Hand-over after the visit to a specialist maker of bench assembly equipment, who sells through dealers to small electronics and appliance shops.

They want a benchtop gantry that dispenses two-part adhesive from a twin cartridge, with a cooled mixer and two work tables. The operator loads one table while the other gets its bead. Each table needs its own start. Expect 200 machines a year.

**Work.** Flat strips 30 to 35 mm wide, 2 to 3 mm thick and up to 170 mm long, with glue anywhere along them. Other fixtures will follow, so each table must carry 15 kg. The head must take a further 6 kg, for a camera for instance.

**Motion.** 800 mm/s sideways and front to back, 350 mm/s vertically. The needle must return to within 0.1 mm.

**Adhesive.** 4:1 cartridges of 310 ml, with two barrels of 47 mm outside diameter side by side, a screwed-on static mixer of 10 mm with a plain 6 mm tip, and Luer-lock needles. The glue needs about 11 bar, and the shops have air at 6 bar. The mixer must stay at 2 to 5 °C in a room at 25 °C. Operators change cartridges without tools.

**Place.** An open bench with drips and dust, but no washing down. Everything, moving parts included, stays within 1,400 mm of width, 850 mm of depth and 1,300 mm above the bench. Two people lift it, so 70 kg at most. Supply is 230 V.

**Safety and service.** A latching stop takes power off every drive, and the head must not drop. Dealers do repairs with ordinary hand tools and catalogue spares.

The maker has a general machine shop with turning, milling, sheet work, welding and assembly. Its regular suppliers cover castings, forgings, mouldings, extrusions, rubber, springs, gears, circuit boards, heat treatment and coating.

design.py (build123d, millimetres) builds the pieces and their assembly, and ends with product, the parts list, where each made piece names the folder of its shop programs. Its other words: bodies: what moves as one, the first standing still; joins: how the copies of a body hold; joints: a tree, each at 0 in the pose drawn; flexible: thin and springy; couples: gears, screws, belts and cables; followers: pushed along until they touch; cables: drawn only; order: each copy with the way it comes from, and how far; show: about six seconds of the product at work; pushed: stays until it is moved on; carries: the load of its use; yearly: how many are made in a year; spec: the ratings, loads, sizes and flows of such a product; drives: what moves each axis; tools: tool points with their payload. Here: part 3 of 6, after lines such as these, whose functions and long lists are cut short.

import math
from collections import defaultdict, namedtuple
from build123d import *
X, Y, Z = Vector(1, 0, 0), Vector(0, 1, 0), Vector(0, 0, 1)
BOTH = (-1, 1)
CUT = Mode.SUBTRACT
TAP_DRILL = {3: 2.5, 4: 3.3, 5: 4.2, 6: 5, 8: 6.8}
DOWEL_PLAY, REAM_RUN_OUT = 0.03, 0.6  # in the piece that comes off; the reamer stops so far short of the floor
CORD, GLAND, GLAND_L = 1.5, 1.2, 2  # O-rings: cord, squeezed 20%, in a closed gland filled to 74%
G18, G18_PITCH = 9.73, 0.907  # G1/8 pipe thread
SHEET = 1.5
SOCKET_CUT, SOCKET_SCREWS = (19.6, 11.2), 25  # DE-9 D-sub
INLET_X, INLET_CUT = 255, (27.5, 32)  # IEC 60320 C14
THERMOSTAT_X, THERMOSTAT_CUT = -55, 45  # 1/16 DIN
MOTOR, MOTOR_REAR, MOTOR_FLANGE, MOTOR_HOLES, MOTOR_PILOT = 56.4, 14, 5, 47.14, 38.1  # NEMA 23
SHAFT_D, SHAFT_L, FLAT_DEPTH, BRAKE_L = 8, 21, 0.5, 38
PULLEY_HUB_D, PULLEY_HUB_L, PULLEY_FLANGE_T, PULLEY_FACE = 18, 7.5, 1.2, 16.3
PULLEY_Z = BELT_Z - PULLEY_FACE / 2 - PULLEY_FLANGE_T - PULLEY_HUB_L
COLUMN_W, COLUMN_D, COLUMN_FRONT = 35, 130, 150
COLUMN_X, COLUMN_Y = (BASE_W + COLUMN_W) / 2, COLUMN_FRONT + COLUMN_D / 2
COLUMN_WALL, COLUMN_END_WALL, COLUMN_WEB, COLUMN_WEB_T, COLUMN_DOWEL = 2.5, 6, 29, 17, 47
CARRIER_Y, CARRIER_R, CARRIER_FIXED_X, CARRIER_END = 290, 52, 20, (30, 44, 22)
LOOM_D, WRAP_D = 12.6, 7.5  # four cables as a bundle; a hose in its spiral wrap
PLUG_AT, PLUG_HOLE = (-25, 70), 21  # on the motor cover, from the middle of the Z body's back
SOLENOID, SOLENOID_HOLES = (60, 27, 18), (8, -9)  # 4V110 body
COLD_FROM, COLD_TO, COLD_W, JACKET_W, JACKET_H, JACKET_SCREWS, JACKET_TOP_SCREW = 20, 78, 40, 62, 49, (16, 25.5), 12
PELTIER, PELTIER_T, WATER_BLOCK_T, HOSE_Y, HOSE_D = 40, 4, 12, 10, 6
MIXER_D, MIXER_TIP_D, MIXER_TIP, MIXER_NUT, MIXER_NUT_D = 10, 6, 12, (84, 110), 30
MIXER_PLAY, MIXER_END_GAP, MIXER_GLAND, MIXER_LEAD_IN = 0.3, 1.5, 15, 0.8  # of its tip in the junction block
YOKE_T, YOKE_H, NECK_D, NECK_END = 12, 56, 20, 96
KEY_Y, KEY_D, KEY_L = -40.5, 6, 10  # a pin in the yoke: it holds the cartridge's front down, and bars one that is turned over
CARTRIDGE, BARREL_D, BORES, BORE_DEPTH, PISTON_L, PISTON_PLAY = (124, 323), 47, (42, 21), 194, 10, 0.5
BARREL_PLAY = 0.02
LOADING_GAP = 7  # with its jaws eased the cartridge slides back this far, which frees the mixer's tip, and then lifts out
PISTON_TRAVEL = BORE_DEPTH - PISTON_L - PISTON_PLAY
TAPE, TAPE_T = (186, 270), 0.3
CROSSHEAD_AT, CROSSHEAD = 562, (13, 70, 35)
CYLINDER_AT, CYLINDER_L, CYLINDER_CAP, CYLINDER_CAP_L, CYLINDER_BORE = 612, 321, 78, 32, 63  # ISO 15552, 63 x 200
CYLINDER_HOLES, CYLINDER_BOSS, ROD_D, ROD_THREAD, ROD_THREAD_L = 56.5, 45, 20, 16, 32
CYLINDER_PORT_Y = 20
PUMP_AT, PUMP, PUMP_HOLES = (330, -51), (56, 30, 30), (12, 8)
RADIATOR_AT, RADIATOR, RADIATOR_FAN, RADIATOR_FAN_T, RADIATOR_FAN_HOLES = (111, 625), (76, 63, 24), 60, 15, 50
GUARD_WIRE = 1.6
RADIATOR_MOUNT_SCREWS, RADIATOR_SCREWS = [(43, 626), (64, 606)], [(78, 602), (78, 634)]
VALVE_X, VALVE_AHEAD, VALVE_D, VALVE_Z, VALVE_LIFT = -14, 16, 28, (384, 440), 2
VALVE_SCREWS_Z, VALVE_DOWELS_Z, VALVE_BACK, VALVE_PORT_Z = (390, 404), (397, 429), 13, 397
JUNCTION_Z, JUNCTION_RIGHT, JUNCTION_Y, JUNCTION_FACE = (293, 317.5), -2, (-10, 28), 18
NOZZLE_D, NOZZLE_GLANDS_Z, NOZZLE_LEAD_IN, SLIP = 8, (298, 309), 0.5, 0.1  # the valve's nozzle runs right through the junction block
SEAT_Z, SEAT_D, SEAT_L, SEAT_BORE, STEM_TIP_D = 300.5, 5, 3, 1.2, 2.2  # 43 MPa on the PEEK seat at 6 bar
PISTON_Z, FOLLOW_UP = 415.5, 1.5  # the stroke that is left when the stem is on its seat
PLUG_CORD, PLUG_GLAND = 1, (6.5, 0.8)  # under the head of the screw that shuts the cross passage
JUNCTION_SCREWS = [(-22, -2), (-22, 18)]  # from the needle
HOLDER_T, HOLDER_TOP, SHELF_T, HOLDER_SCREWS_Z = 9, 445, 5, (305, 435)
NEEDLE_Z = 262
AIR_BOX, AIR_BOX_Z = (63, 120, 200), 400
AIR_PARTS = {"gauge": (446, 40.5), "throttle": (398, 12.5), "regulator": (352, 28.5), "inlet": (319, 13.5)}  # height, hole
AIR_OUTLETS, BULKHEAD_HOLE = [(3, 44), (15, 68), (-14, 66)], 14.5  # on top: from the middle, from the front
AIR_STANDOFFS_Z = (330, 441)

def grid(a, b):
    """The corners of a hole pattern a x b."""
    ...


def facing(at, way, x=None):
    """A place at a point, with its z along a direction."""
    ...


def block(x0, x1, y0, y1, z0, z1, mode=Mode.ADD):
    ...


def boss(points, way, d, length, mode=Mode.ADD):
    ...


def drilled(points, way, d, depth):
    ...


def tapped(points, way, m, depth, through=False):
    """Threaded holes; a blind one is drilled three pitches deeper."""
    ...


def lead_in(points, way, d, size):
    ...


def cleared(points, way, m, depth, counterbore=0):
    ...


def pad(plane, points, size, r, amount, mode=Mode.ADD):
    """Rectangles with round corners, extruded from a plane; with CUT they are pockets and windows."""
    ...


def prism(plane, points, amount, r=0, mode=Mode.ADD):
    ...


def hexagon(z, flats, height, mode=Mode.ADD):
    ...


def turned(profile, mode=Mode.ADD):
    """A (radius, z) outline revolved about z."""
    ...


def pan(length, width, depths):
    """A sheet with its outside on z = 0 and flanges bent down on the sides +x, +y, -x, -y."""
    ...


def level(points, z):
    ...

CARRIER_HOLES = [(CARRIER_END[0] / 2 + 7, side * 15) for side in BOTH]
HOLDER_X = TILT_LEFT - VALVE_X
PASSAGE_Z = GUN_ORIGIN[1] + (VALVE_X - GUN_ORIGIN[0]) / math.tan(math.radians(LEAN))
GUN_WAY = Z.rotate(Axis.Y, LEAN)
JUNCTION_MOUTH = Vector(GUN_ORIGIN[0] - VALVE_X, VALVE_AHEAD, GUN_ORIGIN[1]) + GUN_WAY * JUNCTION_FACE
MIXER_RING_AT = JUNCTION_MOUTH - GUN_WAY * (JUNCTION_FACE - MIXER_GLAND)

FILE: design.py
def make_junction_block():
    """A banjo that leads the mixer's outlet to the cross hole of the valve's nozzle. Passages."""
    low, high = JUNCTION_Z
    plug = [(0, JUNCTION_Y[1], PASSAGE_Z)]
    with BuildPart() as junction:
        block(HOLDER_X + 0.5, JUNCTION_RIGHT - VALVE_X, *JUNCTION_Y, low, high)
        split(bisect_by=Plane(JUNCTION_MOUTH, z_dir=GUN_WAY), keep=Keep.BOTTOM)
        drilled([JUNCTION_MOUTH], -GUN_WAY, MIXER_TIP_D + MIXER_PLAY, JUNCTION_FACE - MIXER_TIP + MIXER_END_GAP)
        drilled([MIXER_RING_AT - GUN_WAY * GLAND_L / 2], GUN_WAY, MIXER_TIP_D + 2 * GLAND, GLAND_L)
        lead_in([JUNCTION_MOUTH], -GUN_WAY, MIXER_TIP_D + MIXER_PLAY, MIXER_LEAD_IN)
        drilled([JUNCTION_MOUTH], -GUN_WAY, 2, 13)
        drilled(plug, -Y, TAP_DRILL[4], JUNCTION_Y[1])
        tapped(plug, -Y, 4, 11.5)
        drilled(plug, -Y, *PLUG_GLAND)
        drilled([(0, 0, high)], -Z, NOZZLE_D + SLIP, high - low)
        lead_in([(0, 0, high)], -Z, NOZZLE_D + SLIP, NOZZLE_LEAD_IN)
        drilled([(0, 0, z - GLAND_L / 2) for z in NOZZLE_GLANDS_Z], Z, NOZZLE_D + 2 * GLAND, GLAND_L)
        tapped(level(JUNCTION_SCREWS, low), Z, 4, 12.5)
    return junction.part


# ---------------------------------------------------------------- bought units of the head; z runs up the gun's axis

BARRELS = [(0, BARREL_D / 2), (0, -BARREL_D / 2)]
CYLINDER_PORTS = [CYLINDER_AT + CYLINDER_CAP_L / 2, CYLINDER_AT + CYLINDER_L - CYLINDER_CAP_L / 2]
G38, G38_PITCH = 16.66, 1.337
ROD_SHOULDER = CROSSHEAD_AT + CROSSHEAD[0]


def make_cylinder_caps():
    rear, front = CYLINDER_AT + CYLINDER_L, -CYLINDER_CAP / 2
    with BuildPart() as caps:
        for z in (CYLINDER_AT, rear - CYLINDER_CAP_L):
            pad(Plane.XY.offset(z), [(0, 0)], (CYLINDER_CAP, CYLINDER_CAP), 5, CYLINDER_CAP_L)
        boss([(0, 0, CYLINDER_AT)], -Z, CYLINDER_BOSS, 24)
        drilled([(0, 0, CYLINDER_AT - 24)], Z, ROD_D + 0.06, 24 + CYLINDER_CAP_L)
        drilled(level(grid(CYLINDER_HOLES, CYLINDER_HOLES), CYLINDER_AT), Z, 8, 16)
        drilled(level(grid(CYLINDER_HOLES, CYLINDER_HOLES), rear), -Z, 13, 5)  # tie-rod nuts
        drilled([(front, CYLINDER_PORT_Y / 2, z) for z in CYLINDER_PORTS], X, G38, 10)
        drilled([(front, CYLINDER_PORT_Y / 2, z) for z in CYLINDER_PORTS], X, 5, 22)
        drilled([(front + 20, CYLINDER_PORT_Y / 2, CYLINDER_PORTS[0])], Z, 4, CYLINDER_L - CYLINDER_CAP_L)
    return caps.part


def make_cylinder_barrel():
    start, length = CYLINDER_AT + CYLINDER_CAP_L, CYLINDER_L - 2 * CYLINDER_CAP_L
    with BuildPart() as barrel:
        boss([(0, 0, start)], Z, CYLINDER_BORE + 6, length)
        drilled([(0, 0, start)], Z, CYLINDER_BORE, length)
        boss(level(grid(CYLINDER_HOLES + 3, CYLINDER_HOLES + 3), start), Z, 8, length)  # tie rods
        boss([(-CYLINDER_CAP / 2, -10, z + 8) for z in CYLINDER_PORTS], -X, 11, 5)  # cushion screws
    return barrel.part


def make_cylinder_rod():
    end, tip, r = CYLINDER_AT + CYLINDER_L - CYLINDER_CAP_L, ROD_SHOULDER - ROD_THREAD_L, CYLINDER_BORE / 2 - 0.03
    with BuildPart() as rod:
        turned([(0, tip), (ROD_THREAD / 2 - 1, tip), (ROD_THREAD / 2, tip + 1), (ROD_THREAD / 2, ROD_SHOULDER), (ROD_D / 2, ROD_SHOULDER),
                (ROD_D / 2, end - 57), (r, end - 57), (r, end), (0, end)])
    return rod.part


def make_cartridge():
    """Barrels of one outside diameter."""
    front, rear = CARTRIDGE
    with BuildPart() as cartridge:
        with BuildSketch(Plane.XY.offset(front)):
            with Locations(*BARRELS):
                Circle(BARREL_D / 2 - BARREL_PLAY)
            Rectangle(8, 6)
        extrude(amount=rear - front)
        boss([(0, 0, NECK_END)], Z, NECK_D, front - NECK_END)
        drilled([(*BARRELS[1], rear)], -Z, BORES[0], PISTON_TRAVEL)
        boss([(*BARRELS[1], rear)], -Z, BORES[1] + 5, PISTON_TRAVEL)
        for (x, y), bore in zip(BARRELS, BORES):
            side = math.copysign(1, y)
            drilled([(x, y, rear)], -Z, bore, BORE_DEPTH)
            block(-2, 2, side * 3, side * 17, front + 1.5, front + 5, CUT)
            drilled([(0, side * 4, NECK_END)], Z, 5, front - NECK_END + 4)
        drilled([(0, KEY_Y, front)], Z, KEY_D + 0.4, KEY_L + 1)  # keyway in the hardener's sleeve
        block(0, BARREL_D / 2, KEY_Y - KEY_D / 2 - 0.2, KEY_Y + KEY_D / 2 + 0.2, front, front + KEY_L - LOADING_GAP + 1, CUT)
    return cartridge.part


def make_cartridge_pistons():
    with BuildPart() as pistons:
        for (x, y), bore in zip(BARRELS, BORES):
            boss([(x, y, CARTRIDGE[1] - PISTON_PLAY)], -Z, bore - 0.04, PISTON_L)
    return pistons.part


def make_mixer():
    r, shoulder = MIXER_D / 2 - 0.03, MIXER_NUT[0] + 6
    with BuildPart() as mixer:
        turned([(1, MIXER_TIP), (MIXER_TIP_D / 2 - 0.5, MIXER_TIP), (MIXER_TIP_D / 2, MIXER_TIP + 1),
                (MIXER_TIP_D / 2, JUNCTION_FACE + 0.5), (r, COLD_FROM + 3), (r, COLD_TO + 1), (7.5, MIXER_NUT[0]), (7.5, shoulder),
                (9.5, shoulder), (9.5, NECK_END), (7, NECK_END), (r - 1.3, COLD_TO), (r - 1.3, COLD_FROM + 4), (1, JUNCTION_FACE + 1)])
    return mixer.part


def make_mixer_nut():
    low, high = MIXER_NUT
    with BuildPart() as nut:
        turned([(7.7, low), (11, low), (MIXER_NUT_D / 2, low + 6), (MIXER_NUT_D / 2, high), (NECK_D / 2, high), (NECK_D / 2, low + 6), (7.7, low + 6)])
        with Locations((0, 0, high)), PolarLocations(MIXER_NUT_D / 2 + 0.6, 12):
            Cylinder(1.5, 36, mode=CUT)
    return nut.part


def make_tape():
    """The label band round both barrels, which comes and goes with the cartridge."""
    d = BARREL_D - 2 * BARREL_PLAY
    with BuildPart() as tape:
        pad(Plane.XY.offset(TAPE[0]), [(0, 0)], (d + 2 * TAPE_T, BARREL_D + d + 2 * TAPE_T), d, TAPE[1] - TAPE[0])
        pad(Plane.XY.offset(TAPE[0]), [(0, 0)], (d, BARREL_D + d), d, TAPE[1] - TAPE[0], CUT)
    return tape.part


def make_tile(t):
    with BuildPart() as tile:
        block(-PELTIER / 2, PELTIER / 2, -PELTIER / 2, PELTIER / 2, 0, t)
    return tile.part


UNION_D, UNION_L = 9, 10  # a nipple under its union nut, which clamps the hose


def make_water_block():
    with BuildPart() as water:
        block(-PELTIER / 2, PELTIER / 2, -PELTIER / 2, PELTIER / 2, 0, WATER_BLOCK_T)
        unions = [(PELTIER / 2 + UNION_L, side * HOSE_Y, WATER_BLOCK_T / 2) for side in BOTH]
        boss(unions, -X, UNION_D, UNION_L)
        drilled(unions, -X, 3, UNION_L + 5)
        block(-17, 17, -17, 17, 3, WATER_BLOCK_T - 2, CUT)
    return water.part


def make_pump():
    l, w, h = PUMP
    with BuildPart() as pump:
        pad(Plane.XY, [(0, 0)], (l, w), 8, -h)
        boss([(l / 2, 0, -h / 2)], X, UNION_D, UNION_L)
        boss([(-15, 0, -h)], -Z, UNION_D, UNION_L)
        drilled([(side * PUMP_HOLES[0], PUMP_HOLES[1], 0) for side in BOTH], -Z, 3, 10)
    return pump.part


def make_pump_filler():
    """A capped, self-sealing valve, through which the loop is filled under vacuum and drained."""
    with BuildPart() as filler:
        turned([(0, 0), (6, 0), (6, 14), (9, 14), (9, 30), (0, 30)])
        hexagon(30, 19, 8)
    return filler.part


def make_radiator():
    w, h, t = RADIATOR
    with BuildPart() as radiator:
        pad(Plane.XY, [(0, 0)], (w, h), 2, -t)
        for k in range(-3, 4):  # air ways between the flat tubes
            block(8 * k - 2, 8 * k + 2, -h / 2, h / 2, 0, -4, CUT)
            block(8 * k - 2, 8 * k + 2, -21, 21, 0, -t, CUT)
        boss([(w / 2, 20, -t / 2)], X, UNION_D, UNION_L)
        boss([(w / 2 - 5, -h / 2, -t / 2)], -Y, UNION_D, UNION_L)
        drilled([(x - RADIATOR_AT[0], z - RADIATOR_AT[1], 0) for x, z in RADIATOR_SCREWS], -Z, 3, 8)
        drilled(level(grid(RADIATOR_FAN_HOLES, RADIATOR_FAN_HOLES), -t), Z, 3, 7)
    return radiator.part


def make_fan_frame(size, depth, holes, hole):
    with BuildPart() as frame:
        pad(Plane.XY, [(0, 0)], (size, size), 4, depth)
        drilled([(0, 0, 0)], Z, size - 3.6, depth)
        drilled(level(grid(holes, holes), 0), Z, hole, depth)
        boss([(0, 0, 0)], Z, size * 0.44, 2.5)
        block(-size / 2, size / 2, -1.5, 1.5, 0, 2.5)
        block(-1.5, 1.5, -size / 2, size / 2, 0, 2.5)
    return frame.part


def make_fan_rotor(size, depth):
    with BuildPart() as rotor:
        boss([(0, 0, 2.5)], Z, size * 0.44, depth - 3.5)
        with Locations((0, 0, depth / 2 + 1)), PolarLocations(size * 0.3, 7):
            Box(size * 0.28, depth * 0.85, 1, rotation=(45, 0, 0))
    return rotor.part


def make_fan_guard():
    corners = level(grid(RADIATOR_FAN_HOLES, RADIATOR_FAN_HOLES), 0)
    with BuildPart() as guard:
        with BuildSketch():
            for r in (28, 22, 16, 10):
                Circle(r)
                Circle(r - GUARD_WIRE, mode=CUT)
            for side in BOTH:
                Rectangle(RADIATOR_FAN_HOLES * math.sqrt(2), GUARD_WIRE, rotation=45 * side)
        extrude(amount=GUARD_WIRE)
        boss(corners, Z, 7, GUARD_WIRE)
        drilled(corners, Z, 3.6, GUARD_WIRE)
    return guard.part


VALVE_PORTS_Z = (VALVE_PORT_Z, VALVE_Z[1] - 10)
STEM_D, CHAMBER_D, CHAMBER_L = 3, 3.8, 5
NOZZLE_END, SEAT_UNDER = JUNCTION_Z[0] - SHELF_T, SEAT_Z - SEAT_L
ADAPTER_THREAD, ADAPTER_PITCH, ADAPTER_THREAD_L = 6, 0.75, 7
LUER_Z, LUER_L, LUER_D, LUER_TAPER = 275, 7.5, 4, 0.06  # ISO 80369-7 Luer lock: tip of the nose, its length and diameter
LOCK_D, LOCK_PITCH, LOCK_L, LOCK_RELIEF, HUB_L = 7.8, 2.5, 4.4, 1, 6.5  # the collar's thread and its undercut; how far the hub goes over the nose
LOCK_Z = LUER_Z + LUER_L - LOCK_RELIEF - LOCK_L


def make_valve_body():
    (low, high), r, n = VALVE_Z, VALVE_D / 2, NOZZLE_D / 2
    waist = [(n, PASSAGE_Z - 2.5), (n - 0.5, PASSAGE_Z - 1.5), (n - 0.5, PASSAGE_Z + 1.5), (n, PASSAGE_Z + 2.5)]  # keeps the cross hole's edge off the O-rings
    with BuildPart() as valve:
        turned([(0, NOZZLE_END), (n - 0.4, NOZZLE_END), (n, NOZZLE_END + 1), *waist, (n, low), (r, low), (r, low + 7), (r - 0.8, low + 7), (r - 0.8, low + 8), (r, low + 8),
                (r, high - 5), (r - 0.8, high - 5), (r - 0.8, high - 4), (r, high - 4), (r, high), (3, high), (3, high + 2), (7, high + 2), (7, high + 6), (0, high + 6)])  # stroke screw on top
        hexagon(326, 11, 6)  # nut of the stem's packing
        block(-r, r, VALVE_BACK, r, low, high, CUT)
        block(-r, -VALVE_BACK, -r, r, low, high, CUT)
        drilled([(0, 0, NOZZLE_END)], Z, ADAPTER_THREAD, ADAPTER_THREAD_L + 1)
        drilled([(0, 0, NOZZLE_END)], Z, SEAT_D + 0.04, SEAT_Z - NOZZLE_END)
        drilled([(0, 0, SEAT_Z)], Z, CHAMBER_D, CHAMBER_L)
        drilled([(0, 0, PASSAGE_Z)], Y, 2.5, n)
        drilled([(0, 0, SEAT_Z)], Z, STEM_D + 0.06, PISTON_Z - SEAT_Z)
        drilled([(0, 0, PISTON_Z - FOLLOW_UP)], Z, 16, FOLLOW_UP + 4 + VALVE_LIFT)
        drilled([(0, VALVE_BACK, z) for z in VALVE_SCREWS_Z], -Y, 4, 9)
        drilled([(0, VALVE_BACK, z) for z in VALVE_DOWELS_Z], -Y, 4 + DOWEL_PLAY, 5)
        drilled([(-VALVE_BACK, 0, z) for z in VALVE_PORTS_Z], X, 5, 6)
    return valve.part


def make_valve_stem():
    tip, neck = STEM_TIP_D / 2, SEAT_Z + CHAMBER_L
    with BuildPart() as stem:
        turned([(0, SEAT_Z - tip), (tip, SEAT_Z), (tip, neck), (STEM_D / 2, neck), (STEM_D / 2, PISTON_Z), (7.97, PISTON_Z), (7.97, PISTON_Z + 4), (0, PISTON_Z + 4)])
    return stem.part


def make_valve_seat():
    """The needle adapter clamps it in the nozzle, and frees it for cleaning or renewal."""
    with BuildPart() as seat:
        turned([(SEAT_BORE / 2, SEAT_UNDER), (SEAT_D / 2, SEAT_UNDER), (SEAT_D / 2, SEAT_Z), (STEM_TIP_D / 2, SEAT_Z), (SEAT_BORE / 2, SEAT_Z - (STEM_TIP_D - SEAT_BORE) / 2)])
    return seat.part


def luer(length):
    """A point of the Luer cone, so far from its tip."""
    return (LUER_D + LUER_TAPER * length) / 2, LUER_Z + length


def make_luer_adapter():
    shoulder, r = NOZZLE_END - 0.5, ADAPTER_THREAD / 2
    with BuildPart() as adapter:
        turned([(0, SEAT_UNDER), (2.3, SEAT_UNDER), (2.3, shoulder + ADAPTER_THREAD_L), (r, shoulder + ADAPTER_THREAD_L), (r, shoulder), (4.9, shoulder),
                (4.9, LOCK_Z), (LOCK_D / 2, LOCK_Z), (LOCK_D / 2, LOCK_Z + LOCK_L), (4, LOCK_Z + LOCK_L), (4, LUER_Z + LUER_L), luer(LUER_L), luer(0), (0, LUER_Z)])
        hexagon(shoulder, 10, -4)
        drilled([(0, 0, LUER_Z)], Z, 1.8, SEAT_UNDER - LUER_Z)
    return adapter.part


def make_needle():
    with BuildPart() as needle:
        turned([luer(HUB_L), (LOCK_D / 2, LUER_Z + HUB_L), (LOCK_D / 2, LOCK_Z), (3, LOCK_Z), (2.7, LUER_Z - 3), (0.6, LUER_Z - 5.5), (0.6, NEEDLE_Z), (0.4, NEEDLE_Z), (0.4, LUER_Z - 3.5), luer(-1.5)])
    return needle.part


# ---------------------------------------------------------------- bought air parts

Fitting = namedtuple("Fitting", "thread pitch length flats tube axis reach")
FITTING_G18 = Fitting(G18, G18_PITCH, 6, 13, 6, 12, 19)
FITTING_G18_4 = Fitting(G18, G18_PITCH, 6, 13, 4, 11, 17)
FITTING_G38 = Fitting(G38, G38_PITCH, 8, 19, 6, 13, 21)
FITTING_M5 = Fitting(5, 0.8, 4, 8, 4, 10, 17)
SOLENOID_OUTLET, SOLENOID_EXHAUST, SOLENOID_PILOT, COIL_END = 9.5, 16, -23, 73


def make_straight_fitting(f):
    with BuildPart() as fitting:
        turned([(0, -f.length), (f.thread / 2, -f.length), (f.thread / 2, 0), (f.tube / 2 + 3, 0), (f.tube / 2 + 3, f.reach), (0, f.reach)])
        hexagon(0, f.flats, 5)
        Hole(2)
        drilled([(0, 0, f.reach)], -Z, f.tube + 0.2, 12)
    return fitting.part


BRANCH_Z, BRANCH_REACH = 10, 16


def make_branch_fitting():
    """A straight fitting with a swivelling side outlet for 4 mm tube."""
    with BuildPart() as fitting:
        add(make_straight_fitting(FITTING_G18))
        boss([(BRANCH_REACH, 0, BRANCH_Z)], -X, 9, BRANCH_REACH - 3.5)
        drilled([(BRANCH_REACH, 0, BRANCH_Z)], -X, 4.2, BRANCH_REACH)
    return fitting.part


def make_elbow_stud(f):
    with BuildPart() as stud:
        boss([(0, 0, 0)], -Z, f.thread, f.length)
        hexagon(0, f.flats, 4)
        boss([(0, 0, 4)], Z, f.tube + 1, 3)
        Hole(f.tube / 4)
    return stud.part


def make_elbow_body(f):
    with BuildPart() as body:
        boss([(0, 0, 4)], Z, f.tube + 4, f.axis - 4)
        boss([(-f.tube / 2 - 3, 0, f.axis)], X, f.tube + 6, f.reach + f.tube / 2 + 3)
        drilled([(0, 0, 4)], Z, f.tube / 2, f.axis - 4)
        drilled([(0, 0, 4)], Z, f.tube + 1, 3)
        drilled([(f.reach, 0, f.axis)], -X, f.tube + 0.2, f.reach + 2)
        if f is FITTING_G38:
            drilled([(0, 0, f.axis)], Z, 5, f.tube + 1)  # for the speed needle
    return body.part


def make_speed_needle():
    top = FITTING_G38.axis + FITTING_G38.tube / 2 + 3
    with BuildPart() as needle:
        turned([(0, top - 2.5), (2.5, top - 2.5), (2.5, top + 13), (5, top + 13), (5, top + 19), (0, top + 19)])
        hexagon(top, 16, 6)
        hexagon(top + 6, 10, 3)  # lock nut
    return needle.part


def make_silencer():
    with BuildPart() as silencer:
        boss([(0, 0, 0)], -Z, G18, 5)
        hexagon(0, 12, 3.5)
    return silencer.part


SOLENOID_PORTS = [(x, 1) for x in (-SOLENOID_OUTLET, SOLENOID_OUTLET)] + [(x, -1) for x in (0, -SOLENOID_EXHAUST, SOLENOID_EXHAUST)]


def make_solenoid_body(pilot=False):
    l, w, h = SOLENOID
    with BuildPart() as body:
        block(-l / 2, l / 2 + 5, -w / 2, w / 2, 0, h)
        for x, side in SOLENOID_PORTS:
            drilled([(x, side * w / 2, h / 2)], -side * Y, G18, 8)
        drilled([(side * SOLENOID_HOLES[0], SOLENOID_HOLES[1], 0) for side in BOTH], Z, 3.3, h)
        if pilot:
            drilled([(SOLENOID_PILOT, 0, h)], -Z, 5, 6)
    return body.part


def make_solenoid_coil(twin=False):
    l, w, h = SOLENOID
    with BuildPart() as coil:
        block(-l / 2 - 12, -l / 2, -w / 2, w / 2, 0, h)
        pad(Plane.YZ.offset(-l / 2 - 12), [(0, h / 2 + 1)], (26, h), 3, l / 2 + 12 - COIL_END)
        if twin:
            block(-COIL_END, -l / 2 - 12, -0.3, 0.3, 0, h + 1, CUT)
    return coil.part


def panel_barrel(front, d, depth):
    """A threaded barrel behind a panel's face at z = 0, with an outline in front of it."""
    with BuildPart() as barrel:
        turned([(0, -depth), (d / 2, -depth), (d / 2, 0), *front])
    return barrel.part


GAUGE_DEPTH, THROTTLE_DEPTH, REGULATOR_DEPTH, COUPLING_DEPTH = 24, 30, 40, 22


def make_gauge_case():
    return panel_barrel([(23, 0), (23, 3), (21, 6), (19, 6), (19, 1), (1, 1), (1, 4), (0, 4)], 40, GAUGE_DEPTH)


def make_gauge_dial():
    with BuildPart() as dial:
        boss([(0, 0, 1)], Z, 38, 1)
        Hole(1.1)
        with Locations((0, 0, 2)), PolarLocations(15.5, 11, -45, 297):
            Box(4, 0.8, 0.8, mode=CUT)
    return dial.part


def make_gauge_pointer():
    with BuildPart() as pointer:
        prism(Plane.XY.offset(2), [(-11, -10.4), (-10.4, -11), (6, 4), (4, 6)], 1)
        boss([(0, 0, 2)], Z, 5, 2)
        Hole(1)
    return pointer.part


def make_throttle():
    return panel_barrel([(8, 0), (8, 3), (3, 3), (3, 11), (0, 11)], 12, THROTTLE_DEPTH)


def make_knob(d, start, height):
    with BuildPart() as knob:
        turned([(0, start + 8), (3, start + 8), (3, start), (d / 2, start), (d / 2, start + height - 2), (d / 2 - 2, start + height), (0, start + height)])
        with Locations((0, 0, start + height)), PolarLocations(d / 2 + 0.6, 12):
            Cylinder(1.5, 1.6 * height, mode=CUT)
    return knob.part


def make_regulator():
    with BuildPart() as regulator:
        pad(Plane.XY.offset(-SHEET), [(0, 0)], (38, 38), 6, SHEET - REGULATOR_DEPTH)
        boss([(0, 0, -SHEET)], Z, 28, 12 + SHEET)
        boss([(0, 0, 12)], Z, 6, 8)
    return regulator.part


def make_regulator_ring():
    with BuildPart() as ring:
        turned([(14, 0), (18.5, 0), (18.5, 8), (14, 8)])
        with PolarLocations(19.2, 16):
            Cylinder(1.5, 16, mode=CUT)
    return ring.part


def make_air_inlet():
    return panel_barrel([(10.5, 0), (10.5, 4), (6, 4), (6, 9), (4.8, 10), (4.8, 13), (6, 14), (5.5, 20), (3.5, 20), (3.5, 0), (0, 0)], 13, COUPLING_DEPTH)


BULKHEAD_UP, BULKHEAD_DOWN, RISER_L = 20, 14, 47


def make_bulkhead():
    with BuildPart() as union:
        boss([(0, 0, -BULKHEAD_DOWN)], Z, 14, BULKHEAD_DOWN + BULKHEAD_UP)
        hexagon(0, 17, 9)
        Hole(3)
    return union.part


def make_release_ring():
    with BuildPart() as ring:
        turned([(3, BULKHEAD_UP), (4.5, BULKHEAD_UP), (4.5, BULKHEAD_UP + 1.5), (7, BULKHEAD_UP + 1.5), (7, BULKHEAD_UP + 3.5), (3, BULKHEAD_UP + 3.5)])
    return ring.part


Y_PIECE_WAYS, Y_PIECE_REACH = [-Z, Z.rotate(Axis.Y, -40), Z.rotate(Axis.Y, 45)], 19


def make_y_piece():
    with BuildPart() as fork:
        boss([(0, -7, 0)], Y, 17, 14)
        for way in Y_PIECE_WAYS:
            boss([way * 4], way, 12, Y_PIECE_REACH - 4)
        for way in Y_PIECE_WAYS:
            drilled([way * 9], way, 6, Y_PIECE_REACH)
    return fork.part


# ---------------------------------------------------------------- bought electric parts

BUTTON_DEPTH = 40


def make_button_body():
    return panel_barrel([(15, 0), (15, 6), (13.5, 9), (11.6, 9), (11.6, 3), (0, 3)], 22, BUTTON_DEPTH)


def make_button_cap():
    with BuildPart() as cap:
        boss([(0, 0, 3)], Z, 23, 8)
        fillet(cap.edges().sort_by(Axis.Z)[-1], 1.5)
    return cap.part


def make_stop_head():
    with BuildPart() as head:
        turned([(0, 3), (11.5, 3), (11.5, 14), (20, 17), (20, 28), (0, 28)])
        fillet(head.edges().sort_by(Axis.Z)[-1], 4)
    return head.part


def snap_body(cut, depth, panel, tabs):
    """The part of a snap-in unit behind the panel's face, with two catches and its tabs."""
    x, y = cut[0] / 2, cut[1] / 2
    pad(Plane.XY, [(0, 0)], (cut[0] - 0.3, cut[1] - 0.3), 1, -depth)
    for side in BOTH:
        prism(Plane.XZ.offset(-y / 2), [(side * (x - 0.2), -panel - 0.05), (side * (x + 0.4), -panel - 0.05), (side * (x - 0.2), -depth * 0.6)], y)
    for a, b in tabs:
        block(a - 0.4, a + 0.4, b - 3.15, b + 3.15, -depth - TAB_L, -depth)


TAB_L, INLET_DEPTH, INLET_TABS = 8, 24, [(-7, 0), (7, 0), (0, 9)]


def make_mains_inlet():
    with BuildPart() as inlet:
        pad(Plane.XY, [(0, 0)], (31, 36), 2, 3)
        snap_body(INLET_CUT, INLET_DEPTH, SHEET, INLET_TABS)
        prism(Plane.XY.offset(3), [(-12, -3), (12, -3), (12, 8), (7, 13), (-7, 13), (-12, 8)], -17, mode=CUT)
        block(-11, 11, -14, -7, 2, 3, CUT)  # fuse drawer
        for x, y in ((-7, 3), (7, 3), (0, 7)):
            block(x - 1, x + 1, y - 2, y + 2, -14, 0)
    return inlet.part


SOCKET_OUTLINE, SOCKET_DEPTH = [(-7.3, -3.9), (7.3, -3.9), (8.6, 3.9), (-8.6, 3.9)], 9

def make_socket_shell():
    with BuildPart() as shell:
        pad(Plane.XY, [(0, 0)], (30.8, 12.5), 1.5, 0.8)
        pad(Plane.XY, [(0, 0)], (19, 10.6), 2, -SOCKET_DEPTH)
        drilled(level(grid(SOCKET_SCREWS, 0), 0), Z, 3.1, 1)
        prism(Plane.XY.offset(-8), SOCKET_OUTLINE, 9, 2, CUT)
    return shell.part


def make_socket_insert():
    with BuildPart() as insert:
        prism(Plane.XY.offset(-8), SOCKET_OUTLINE, 14.8, 2)
        drilled([(2.77 * (k - 2), 1.42, 6.8) for k in range(5)] + [(2.77 * (k - 1.5), -1.42, 6.8) for k in range(4)], -Z, 1.1, 5)
    return insert.part


TERMINAL_H, TERMINAL_W, EAR_T = 16, 14, 2


def make_module(unit):
    """A driver, controller, filter or safety relay: a case on a base with two ears."""
    l, w, h = unit.size
    with BuildPart() as module:
        block(-l / 2, l / 2, -w / 2, w / 2, 0, EAR_T)
        block(10 - l / 2, l / 2 - 10, TERMINAL_W - w / 2, w / 2 - TERMINAL_W, 0, h)
        drilled(level(grid(*unit.holes), 0), Z, 3.5, EAR_T)
    return module.part


def make_module_terminals(unit):
    l, w, h = unit.size
    count = int((l - 28) / 10)
    with BuildPart() as terminals:
        for side in BOTH:
            block(14 - l / 2, l / 2 - 14, side * (w / 2 - TERMINAL_W), side * (w / 2 - 2), EAR_T, TERMINAL_H)
            drilled([(10 * (k - (count - 1) / 2), side * (w / 2 - 2), TERMINAL_H - 6) for k in range(count)], -side * Y, 3.5, 3)
    return terminals.part


THERMOSTAT_DEPTH = 80


def make_thermostat():
    with BuildPart() as thermostat:
        pad(Plane.XY, [(0, 0)], (48, 48), 2, 7)
        block(-19, 19, -6, 19, 6.5, 7, CUT)  # display
        boss([(x, -15, 7) for x in (-15, -5, 5, 15)], Z, 6, 0.8)
        snap_body((THERMOSTAT_CUT, THERMOSTAT_CUT), THERMOSTAT_DEPTH, SHEET, [])
    return thermostat.part


PLUG_BASE, PLUG_TOP, PLUG_UNDER, PLUG_CUPS = 22, 58, 7, 10


def make_head_socket():
    with BuildPart() as socket:
        add(panel_barrel([(15.5, 0), (15.5, PLUG_BASE), (0, PLUG_BASE)], PLUG_HOLE, PLUG_UNDER))
        boss([(0, 0, -PLUG_UNDER)], -Z, 16, PLUG_CUPS)  # solder cups in their sleeves
    return socket.part


def make_head_plug():
    with BuildPart() as plug:
        turned([(0, PLUG_BASE), (11.5, PLUG_BASE), (11, PLUG_TOP - 10), (13, PLUG_TOP - 8), (13, PLUG_TOP), (7.5, PLUG_TOP), (7.5, PLUG_TOP - 6), (0, PLUG_TOP - 6)])
    return plug.part


def make_carrier_end():
    l, w, h = CARRIER_END
    with BuildPart() as end:
        block(0, l, -w / 2, w / 2, -h / 2, h / 2)
        block(0, l, 2 - w / 2, w / 2 - 2, 2 - h / 2, h / 2 - 2, CUT)
        block(l / 2 - 2, l, 2 - w / 2, w / 2 - 2, 0, h / 2, CUT)
        drilled(level(CARRIER_HOLES, -h / 2), Z, 3.4, 2)
    return end.part


def make_carrier_relief():
    """A slit rubber insert that grips the cables and both hoses."""
    l, w, h = CARRIER_END
    with BuildPart() as relief:
        block(2, l / 2 - 3, 2 - w / 2, w / 2 - 2, 2 - h / 2, h / 2 - 2)
        drilled([(0, 0, 0)], X, LOOM_D - 0.4, l)
        drilled([(0, side * w / 4, 0) for side in BOTH], X, WRAP_D - 0.4, l)
    return relief.part


# ---------------------------------------------------------------- air box: z points away from the column, x to the rear, y down

AIR_SCREWS = [(COLUMN_Y + COLUMN_WEB - COLUMN_FRONT - AIR_BOX[1] / 2, AIR_BOX_Z - z) for z in AIR_STANDOFFS_Z]


def make_air_box():
    w, d, h = AIR_BOX
    with BuildPart() as box:
        pan(d, h, [w - SHEET] * 4)
        cleared(level(AIR_SCREWS, 0), -Z, 6, SHEET)
        for z, hole in AIR_PARTS.values():
            drilled([(-d / 2, AIR_BOX_Z - z, -w / 2)], X, hole, SHEET)
        drilled([(y - d / 2, -h / 2, -w / 2 - x) for x, y in AIR_OUTLETS], Y, BULKHEAD_HOLE, SHEET)
    return box.part


def make_air_box_back():
    with BuildPart() as back:
        pad(Plane.XY, [(0, 0)], AIR_BOX[1:], 1, SHEET)
        cleared(level(AIR_SCREWS, 0), Z, 6, SHEET)
    return back.part


# ---------------------------------------------------------------- catalogue units, to their data sheets

BENCH_FOOT_D = 30  # diameter at the product
BENCH_FOOT_D2 = 25.2  # diameter at the floor
BENCH_FOOT_H = 20  # height of the foot, without the stud
BENCH_FOOT_STUD = 8  # stud thread: M
BENCH_FOOT_L = 20  # stud length
BENCH_FOOT_PLATE = 2  # plate thickness


def make_bench_foot_stud():
    with BuildPart() as stud:
        with Locations((0, 0, BENCH_FOOT_L / 2)):
            Cylinder(BENCH_FOOT_STUD / 2, BENCH_FOOT_L)
        chamfer(stud.edges().group_by(Axis.Z)[-1], BENCH_FOOT_STUD * 0.1)
        with Locations((0, 0, -BENCH_FOOT_PLATE / 2)):
            Cylinder(BENCH_FOOT_D / 2 - 1, BENCH_FOOT_PLATE)
    return stud.part


def make_bench_foot_foot():
    with BuildPart() as foot:
        with Locations((0, 0, -BENCH_FOOT_H / 2)):
            Cone(BENCH_FOOT_D2 / 2, BENCH_FOOT_D / 2, BENCH_FOOT_H)
        fillet(foot.edges().group_by(Axis.Z)[0], 0.06 * BENCH_FOOT_D)
        with Locations((0, 0, -BENCH_FOOT_PLATE / 2)):
            Cylinder(BENCH_FOOT_D / 2 - 1, BENCH_FOOT_PLATE, mode=Mode.SUBTRACT)  # rubber reaches round the plate's edge
    return foot.part


CASE_FAN_S = 80  # side of the square frame
CASE_FAN_T = 25  # depth of the frame
CASE_FAN_P = 71.5  # pitch of the four screw holes
CASE_FAN_HOLE = 4.3  # screw hole
CASE_FAN_FL = 4  # thickness of each of the two flanges
CASE_FAN_BORE = 76.4  # air duct's inner diameter
CASE_FAN_HUB = 35  # rotor hub's diameter
CASE_FAN_BLADES = 7  # blades
CASE_FAN_ARMS = 4  # struts that hold the motor
CASE_FAN_ARM = 3  # depth of the struts
CASE_FAN_WIRE = 1.4  # lead's outer diameter


def make_case_fan_frame():
    with BuildPart() as frame:
        with BuildSketch(Plane.XY, Plane.XY.offset(CASE_FAN_T - CASE_FAN_FL)):
            RectangleRounded(CASE_FAN_S, CASE_FAN_S, (CASE_FAN_S - CASE_FAN_P) * 0.42)
        extrude(amount=CASE_FAN_FL)
        with Locations((0, 0, CASE_FAN_T / 2)):
            Cylinder(CASE_FAN_S / 2 - 0.2, CASE_FAN_T)
            Cylinder(CASE_FAN_BORE / 2, CASE_FAN_T, mode=Mode.SUBTRACT)
        with Locations((0, 0, CASE_FAN_ARM / 2)):
            Cylinder(CASE_FAN_HUB / 2, CASE_FAN_ARM)  # motor's base, with the circuit board inside
        reach = (CASE_FAN_BORE + 1 - CASE_FAN_HUB) / 2 + 1
        for k in range(CASE_FAN_ARMS):
            with Locations(Location((0, 0, 0), (0, 0, 360 / CASE_FAN_ARMS * k - 90)) * Location((CASE_FAN_HUB / 2 - 1 + reach / 2, 0, CASE_FAN_ARM / 2))):
                Box(reach, 2 * CASE_FAN_WIRE + 1.4, CASE_FAN_ARM)
        with Locations(*[(x, y, CASE_FAN_T / 2) for x in (-CASE_FAN_P / 2, CASE_FAN_P / 2) for y in (-CASE_FAN_P / 2, CASE_FAN_P / 2)]):
            Cylinder(CASE_FAN_HOLE / 2, CASE_FAN_T, mode=Mode.SUBTRACT)
        with Locations((0, -CASE_FAN_HUB / 2 + 1 - CASE_FAN_S / 2, CASE_FAN_WIRE / 2)):
            Box(2 * CASE_FAN_WIRE + 0.1, CASE_FAN_S, CASE_FAN_WIRE + 0.1, mode=Mode.SUBTRACT)  # the leads' channel, out through the flange
    return frame.part


def make_case_fan_rotor():
    low, high = CASE_FAN_ARM + 0.4, CASE_FAN_T - 0.5
    tall, tip = high - low - 0.8, CASE_FAN_BORE / 2 - 0.012 * CASE_FAN_S - 0.1
    with BuildPart() as blade:
        for r, lean in ((CASE_FAN_HUB / 2 - 0.6, 48), (tip + 2, 28)):
            c, s = math.cos(math.radians(lean)), math.sin(math.radians(lean))
            half = tall / s / 2 * 0.94
            with BuildSketch(Plane((r, 0, (low + high) / 2), (0, c, s), (1, 0, 0))):
                with BuildLine():
                    ThreePointArc((-half, 0), (0, half * 0.14 + 0.5 + CASE_FAN_S / 150), (half, 0))
                    ThreePointArc((half, 0), (0, half * 0.14), (-half, 0))
                make_face()
        loft()
        with Locations((0, 0, (low + high) / 2)):
            Cylinder(tip, high - low, mode=Mode.INTERSECT)
    with BuildPart() as rotor:
        with Locations((0, 0, (low + high) / 2)):
            Cylinder(CASE_FAN_HUB / 2, high - low)
        fillet(rotor.edges().group_by(Axis.Z)[-1], CASE_FAN_HUB * 0.04)
        for k in range(CASE_FAN_BLADES):
            add(blade.part.rotate(Axis.Z, 360 / CASE_FAN_BLADES * k))
    return rotor.part


def make_case_fan_leads():
    start, end = -CASE_FAN_HUB / 2 + 0.9, -CASE_FAN_S / 2 - 12
    with BuildPart() as leads:
        with Locations(*[Location((x, (start + end) / 2, CASE_FAN_WIRE / 2), (90, 0, 0)) for x in (-CASE_FAN_WIRE / 2, CASE_FAN_WIRE / 2)]):
            Cylinder(CASE_FAN_WIRE / 2 - 0.02, start - end)
    return leads.part


SWITCH_L = 31  # rim length, in front of the panel
SWITCH_W = 25  # rim width
SWITCH_RIM = 2.2  # rim thickness
SWITCH_CUT_L = 28.5  # cut-out length
SWITCH_CUT_W = 22  # cut-out width
SWITCH_PANEL_MIN = 0.8  # thinnest panel
SWITCH_PANEL_MAX = 3  # thickest panel
SWITCH_DEPTH = 17  # body depth behind the panel's front, without the tabs
SWITCH_TILT = 8  # tilt of the rocker to either side
SWITCH_TAB_W = 6.3  # width of the push-on tabs
SWITCH_TAB_L = 9  # length of the tabs
SWITCH_TABS = [[0, -5.5], [0, 5.5], [10, -5.5], [10, 5.5]]  # tabs' places, x and y


def make_switch_housing():
    with BuildPart() as housing:
        with Locations((0, 0, SWITCH_RIM / 2)):
            Box(SWITCH_L, SWITCH_W, SWITCH_RIM)
        fillet(housing.edges().filter_by(Axis.Z), 1)
        chamfer(housing.faces().sort_by(Axis.Z)[-1].edges(), 0.5)
        with Locations((0, 0, -SWITCH_DEPTH / 2)):
            Box(SWITCH_CUT_L - 0.3, SWITCH_CUT_W - 0.3, SWITCH_DEPTH)
        with BuildSketch(Plane.XZ):  # snap wedges at both ends; their slopes take every panel thickness
            end = SWITCH_CUT_L / 2
            Polygon((end - 0.2, -SWITCH_PANEL_MIN), (end + 0.1, -SWITCH_PANEL_MIN), (end + 0.6, -SWITCH_PANEL_MAX), (end - 0.2, -SWITCH_DEPTH * 0.65), align=None)
            mirror(about=Plane.YZ)
        extrude(amount=SWITCH_CUT_W * 0.22, both=True)
        with Locations((0, 0, -2.5 - SWITCH_L / 10)):  # well for the rocker
            Box(SWITCH_CUT_L - 2.3, SWITCH_CUT_W - 1.7, SWITCH_L, align=(Align.CENTER, Align.CENTER, Align.MIN), mode=Mode.SUBTRACT)
        with Locations(Location((0, 0, SWITCH_RIM / 2), (90, 0, 0))):
            Cylinder(0.65, SWITCH_CUT_W - 0.8, mode=Mode.SUBTRACT)  # the rocker's pivots snap in here
        with Locations(*[(x, y, -SWITCH_DEPTH - SWITCH_TAB_L / 2) for x, y in SWITCH_TABS]):
            Box(0.8, SWITCH_TAB_W, SWITCH_TAB_L)
        with Locations(*[Location((x, y, -SWITCH_DEPTH - SWITCH_TAB_L * 0.6), (0, 90, 0)) for x, y in SWITCH_TABS]):
            Cylinder(SWITCH_TAB_W / 7, 2, mode=Mode.SUBTRACT)
    return housing.part


def make_switch_rocker():
    r, slope = SWITCH_CUT_L / 2 - 1.3, math.tan(math.radians(SWITCH_TILT))
    top = SWITCH_RIM / 2 + 0.3  # height of the V's bottom above the pivot
    with BuildPart() as level:
        with BuildSketch(Plane.XZ):
            Circle(r)
            Polygon((0, top), (r, top + r * slope), (r, -2), (-r, -2), (-r, top + r * slope), align=None, mode=Mode.INTERSECT)
        extrude(amount=SWITCH_CUT_W / 2 - 1, both=True)
        with Locations(Location((0, 0, 0), (90, 0, 0))):
            Cylinder(0.6, SWITCH_CUT_W - 0.9)
        with BuildSketch(Plane(Location((0.55 * r, 0, top + 0.55 * r * slope), (0, -SWITCH_TILT, 0)))):
            Rectangle(r * 0.4, 0.6)  # I: on
        extrude(amount=-0.2, mode=Mode.SUBTRACT)
        with BuildSketch(Plane(Location((-0.55 * r, 0, top + 0.55 * r * slope), (0, SWITCH_TILT, 0)))):
            Circle(r * 0.2)  # O: off
            Circle(r * 0.2 - 0.5, mode=Mode.SUBTRACT)
        extrude(amount=-0.2, mode=Mode.SUBTRACT)
    with BuildPart() as rocker:
        with Locations(Location((0, 0, SWITCH_RIM / 2), (0, -SWITCH_TILT, 0))):
            add(level.part)
    return rocker.part


PSU48_L = 215  # length
PSU48_W = 115  # width
PSU48_H = 30  # height
PSU48_HOLES = [[-75.0, -25.0], [-75.0, 25.0], [75.0, -25.0], [75.0, 25.0]]  # threaded holes in the base, x and y
PSU48_THREAD = 4  # their thread
PSU48_SCREW_IN = 4  # how deep a screw may enter the base
PSU48_ENDS = 9  # screw terminals
PSU48_PITCH = 9.5  # terminals, centre to centre
PSU48_STEP = 17  # length of the terminals' end
PSU48_VENTS = [14, 12]  # ventilation holes along and across
PSU48_VENT_X = 26.5  # middle of the ventilation holes
PSU48_FAN = [60]  # fan diameter; none if it cools by itself


def make_psu48_supply():
    edge = PSU48_L / 2 - PSU48_STEP  # the cover ends here, the terminals begin
    side = -PSU48_W / 2 + 3 + PSU48_ENDS * PSU48_PITCH / 2  # middle of the terminals
    low = Align.CENTER, Align.CENTER, Align.MIN
    with BuildPart() as supply:
        with Locations((-PSU48_STEP / 2, 0, 0)):
            Box(PSU48_L - PSU48_STEP, PSU48_W, PSU48_H, align=low)
        Box(PSU48_L, PSU48_W, 1.5, align=low)
        with Locations((edge + PSU48_STEP / 2 - 1, side, 0)):
            Box(PSU48_STEP - 2, PSU48_ENDS * PSU48_PITCH + 1.5, PSU48_H - 13, align=low)
        with Locations(*[(edge + PSU48_STEP / 2 - 1, side + (k - PSU48_ENDS / 2) * PSU48_PITCH, 0) for k in range(PSU48_ENDS + 1)]):
            Box(PSU48_STEP - 2, 1.5, PSU48_H - 5, align=low)
        with Locations(*[(edge + PSU48_STEP / 2, side + (k + 0.5 - PSU48_ENDS / 2) * PSU48_PITCH, PSU48_H - 13) for k in range(PSU48_ENDS)]):
            Cylinder(PSU48_PITCH * 0.35, 2.5, align=low)  # terminal screws
        with Locations(*[(edge + PSU48_STEP / 2, side + (k + 0.5 - PSU48_ENDS / 2) * PSU48_PITCH, PSU48_H - 10.5) for k in range(PSU48_ENDS)]):
            Box(PSU48_PITCH * 0.6, 1, 1.6, mode=Mode.SUBTRACT)
        with Locations(Location((edge, PSU48_W / 2 - 5, PSU48_H / 2), (0, 90, 0))):
            Cylinder(2.5, 4, align=low)  # trims the output voltage
        with Locations((PSU48_VENT_X, 0, PSU48_H)):
            with GridLocations(8, 8, *PSU48_VENTS):
                Cylinder(2.5, 2, mode=Mode.SUBTRACT)
        for fan in PSU48_FAN:
            with BuildSketch(Plane.XY.offset(PSU48_H)):
                with Locations((-PSU48_L / 2 + fan / 2 + 8, 0)):
                    for r in (1, 0.78, 0.56):
                        Circle(r * fan / 2)
                        Circle(r * fan / 2 - 4, mode=Mode.SUBTRACT)
                    Rectangle(fan, 3, mode=Mode.SUBTRACT)
                    Rectangle(3, fan, mode=Mode.SUBTRACT)
            extrude(amount=-1, mode=Mode.SUBTRACT)
        with Locations(*[(x, y, 0) for x, y in PSU48_HOLES]):
            Cylinder(PSU48_THREAD / 2, PSU48_SCREW_IN, align=low, mode=Mode.SUBTRACT)
    return supply.part


def make_psu48_terminal_cover():
    edge = PSU48_L / 2 - PSU48_STEP
    with BuildPart() as cover:
        with Locations((edge + 0.3, -PSU48_W / 2 + 3 + PSU48_ENDS * PSU48_PITCH / 2, PSU48_H - 0.5)):
            Box(PSU48_STEP - 0.3, PSU48_ENDS * PSU48_PITCH + 1.5, 1.2, align=(Align.MIN, Align.CENTER, Align.MAX))
        with Locations((PSU48_L / 2, -PSU48_W / 2 + 3 + PSU48_ENDS * PSU48_PITCH / 2, PSU48_H - 0.5)):
            Box(1.2, PSU48_ENDS * PSU48_PITCH + 1.5, 7, align=(Align.MAX, Align.CENTER, Align.MAX))
    return cover.part


PSU24_L = 129  # length
PSU24_W = 97  # width
PSU24_H = 30  # height
PSU24_HOLES = [[-52.5, -38.5], [-52.5, 38.5], [52.5, -38.5], [52.5, 38.5]]  # threaded holes in the base, x and y
PSU24_THREAD = 3  # their thread
PSU24_SCREW_IN = 2  # how deep a screw may enter the base
PSU24_ENDS = 7  # screw terminals
PSU24_PITCH = 9.5  # terminals, centre to centre
PSU24_STEP = 17  # length of the terminals' end
PSU24_VENTS = [12, 10]  # ventilation holes along and across
PSU24_VENT_X = -8.5  # middle of the ventilation holes
PSU24_FAN = []  # fan diameter; none if it cools by itself


def make_psu24_supply():
    edge = PSU24_L / 2 - PSU24_STEP  # the cover ends here, the terminals begin
    side = -PSU24_W / 2 + 3 + PSU24_ENDS * PSU24_PITCH / 2  # middle of the terminals
    low = Align.CENTER, Align.CENTER, Align.MIN
    with BuildPart() as supply:
        with Locations((-PSU24_STEP / 2, 0, 0)):
            Box(PSU24_L - PSU24_STEP, PSU24_W, PSU24_H, align=low)
        Box(PSU24_L, PSU24_W, 1.5, align=low)
        with Locations((edge + PSU24_STEP / 2 - 1, side, 0)):
            Box(PSU24_STEP - 2, PSU24_ENDS * PSU24_PITCH + 1.5, PSU24_H - 13, align=low)
        with Locations(*[(edge + PSU24_STEP / 2 - 1, side + (k - PSU24_ENDS / 2) * PSU24_PITCH, 0) for k in range(PSU24_ENDS + 1)]):
            Box(PSU24_STEP - 2, 1.5, PSU24_H - 5, align=low)
        with Locations(*[(edge + PSU24_STEP / 2, side + (k + 0.5 - PSU24_ENDS / 2) * PSU24_PITCH, PSU24_H - 13) for k in range(PSU24_ENDS)]):
            Cylinder(PSU24_PITCH * 0.35, 2.5, align=low)  # terminal screws
        with Locations(*[(edge + PSU24_STEP / 2, side + (k + 0.5 - PSU24_ENDS / 2) * PSU24_PITCH, PSU24_H - 10.5) for k in range(PSU24_ENDS)]):
            Box(PSU24_PITCH * 0.6, 1, 1.6, mode=Mode.SUBTRACT)
        with Locations(Location((edge, PSU24_W / 2 - 5, PSU24_H / 2), (0, 90, 0))):
            Cylinder(2.5, 4, align=low)  # trims the output voltage
        with Locations((PSU24_VENT_X, 0, PSU24_H)):
            with GridLocations(8, 8, *PSU24_VENTS):
                Cylinder(2.5, 2, mode=Mode.SUBTRACT)
        for fan in PSU24_FAN:
            with BuildSketch(Plane.XY.offset(PSU24_H)):
                with Locations((-PSU24_L / 2 + fan / 2 + 8, 0)):
                    for r in (1, 0.78, 0.56):
                        Circle(r * fan / 2)
                        Circle(r * fan / 2 - 4, mode=Mode.SUBTRACT)
                    Rectangle(fan, 3, mode=Mode.SUBTRACT)
                    Rectangle(3, fan, mode=Mode.SUBTRACT)
            extrude(amount=-1, mode=Mode.SUBTRACT)
        with Locations(*[(x, y, 0) for x, y in PSU24_HOLES]):
            Cylinder(PSU24_THREAD / 2, PSU24_SCREW_IN, align=low, mode=Mode.SUBTRACT)
    return supply.part


def make_psu24_terminal_cover():
    edge = PSU24_L / 2 - PSU24_STEP
    with BuildPart() as cover:
        with Locations((edge + 0.3, -PSU24_W / 2 + 3 + PSU24_ENDS * PSU24_PITCH / 2, PSU24_H - 0.5)):
            Box(PSU24_STEP - 0.3, PSU24_ENDS * PSU24_PITCH + 1.5, 1.2, align=(Align.MIN, Align.CENTER, Align.MAX))
        with Locations((PSU24_L / 2, -PSU24_W / 2 + 3 + PSU24_ENDS * PSU24_PITCH / 2, PSU24_H - 0.5)):
            Box(1.2, PSU24_ENDS * PSU24_PITCH + 1.5, 7, align=(Align.MAX, Align.CENTER, Align.MAX))
    return cover.part


PILLAR_M = 6  # both threads, major diameter
PILLAR_PITCH = 1  # thread pitch
PILLAR_L = 60  # length of the hexagon, the height that it gives
PILLAR_STUD = 10  # stud length
PILLAR_AF = 10  # width across flats
PILLAR_DEPTH = 12  # female thread depth


def make_pillar_standoff():
    up, down = (Align.CENTER, Align.CENTER, Align.MIN), (Align.CENTER, Align.CENTER, Align.MAX)
    with BuildPart() as standoff:
        Cylinder(0.59 * PILLAR_AF, PILLAR_L, align=up)
        chamfer(standoff.edges().filter_by(GeomType.CIRCLE), 0.08 * PILLAR_AF)  # turned ends, which cut the hexagon's corners
        with BuildSketch():
            RegularPolygon(PILLAR_AF / 2, 6, major_radius=False, rotation=30)
        extrude(amount=PILLAR_L, mode=Mode.INTERSECT)
        with Locations((0, 0, PILLAR_L)):
            Cylinder(PILLAR_M / 2, PILLAR_DEPTH, align=down, mode=Mode.SUBTRACT)  # female thread, at its major diameter
        Cylinder(PILLAR_M / 2 - 0.65 * PILLAR_PITCH, 1.5 * PILLAR_PITCH, align=down)  # undercut
        with Locations((0, 0, -1.5 * PILLAR_PITCH)):
            Cylinder(PILLAR_M / 2, PILLAR_STUD - 1.5 * PILLAR_PITCH, align=down)  # stud
        chamfer(standoff.edges().group_by(Axis.Z)[0], 0.6 * PILLAR_PITCH)
    return standoff.part

# ---------------------------------------------------------------- where each copy stands, and the order of assembly

PLACES, BODIES, JOINS, JOINTS, COUPLES, DRIVES = defaultdict(list), defaultdict(list, frame=[]), [], [], [], []


class Station:
    """Puts copies on one body, in one frame, and lists the steps that bring them there."""

    def __init__(self, body, frame=Location(), steps=None):
        self.body, self.frame, self.steps = body, frame, [] if steps is None else steps

    def at(self, place=Location(), body=None):
        return Station(body or self.body, self.frame * place, self.steps)

    def aside(self, place=Location(), body=None):
        return Station(body or self.body, self.frame * place)

    def point(self, *p):
        return (self.frame * Pos(*p)).position

    def way(self, v):
        return self.point(*v) - self.frame.position

    def copy(self, name, place=Location(), body=None):
        PLACES[name].append(self.frame * (place if isinstance(place, Location) else Pos(*place)))
        BODIES[body or self.body].append(f"{name}-{len(PLACES[name])}")
        return BODIES[body or self.body][-1]

    def step(self, copies, way, travel=None, **more):
        self.steps.append({"put": copies, **({"from": list(self.way(way)), "travel": travel or 60} if self.steps and way else {}), **more})
        return copies

    def put(self, name, places=(Location(),), way=Z, travel=None, **more):
        return self.step([self.copy(name, p) for p in places], way, travel, **more)

    def unit(self, names, place=Location(), way=Z, travel=None):
        """The parts of a bought unit, which go in together."""
        return self.step([self.copy(name, place) for name in names], way, travel)

    def screws(self, name, points, way=Z):
        """Screws or nuts that come from a direction."""
        return self.put(name, [facing(p, way) for p in points], way, 12 + int(name.rpartition("x")[2] if "x" in name else 5))

    def group(self, name, other, way=Z, travel=None, path=None):
        way_in = {"path": [list(self.way(move)) for move in path]} if path else {"from": list(self.way(way)), "travel": travel or 120}
        self.steps.append({"group": name, "steps": other.steps})
        self.steps.append({"put": ["@" + name], **way_in})


def joint(name, kind, on, moves, at, axis, span=None):
    JOINTS.append({"name": name, "type": kind, "on": on, "moves": moves, "at": list(at), "axis": list(axis), **({"range": list(span)} if span else {})})


def fit_pulley(hub, teeth, bore):
    pulley, = hub.put(f"Pulley {teeth}T")
    hub.screws("Set screw M4x5", [(0, bore / 2 - FLAT_DEPTH + 5, PULLEY_HUB_L / 2)], Y)
    hub.screws("Set screw M4x5", [(bore / 2 + 5, 0, PULLEY_HUB_L / 2)], X)
    return pulley


def fit_motor(seat, name, label, teeth, turn):
    """A motor with its pulley, not yet screwed on. Gives its stator and rotor, and the pulley."""
    motor, rotor, mesh = seat.aside(), name + " rotor", Rot(0, 0, turn)
    parts = [motor.copy(label + " caps"), motor.copy(label + " stator"), motor.copy(label + " rotor", mesh, rotor)]
    motor.step(parts + [motor.copy(label + part) for part in [" plug"] + [" brake"] * (name == "z")], Z)
    pulley = fit_pulley(motor.at(Pos(0, 0, PULLEY_Z) * mesh, rotor), teeth, SHAFT_D)
    seat.group(name + " motor", motor, -Z)
    joint(rotor, "hinge", seat.body, rotor, seat.point(0, 0, 0), seat.way(Z))
    return parts[1:], pulley


MOTOR_SCREWS = level(grid(MOTOR_HOLES, MOTOR_HOLES), -MOTOR_FLANGE)
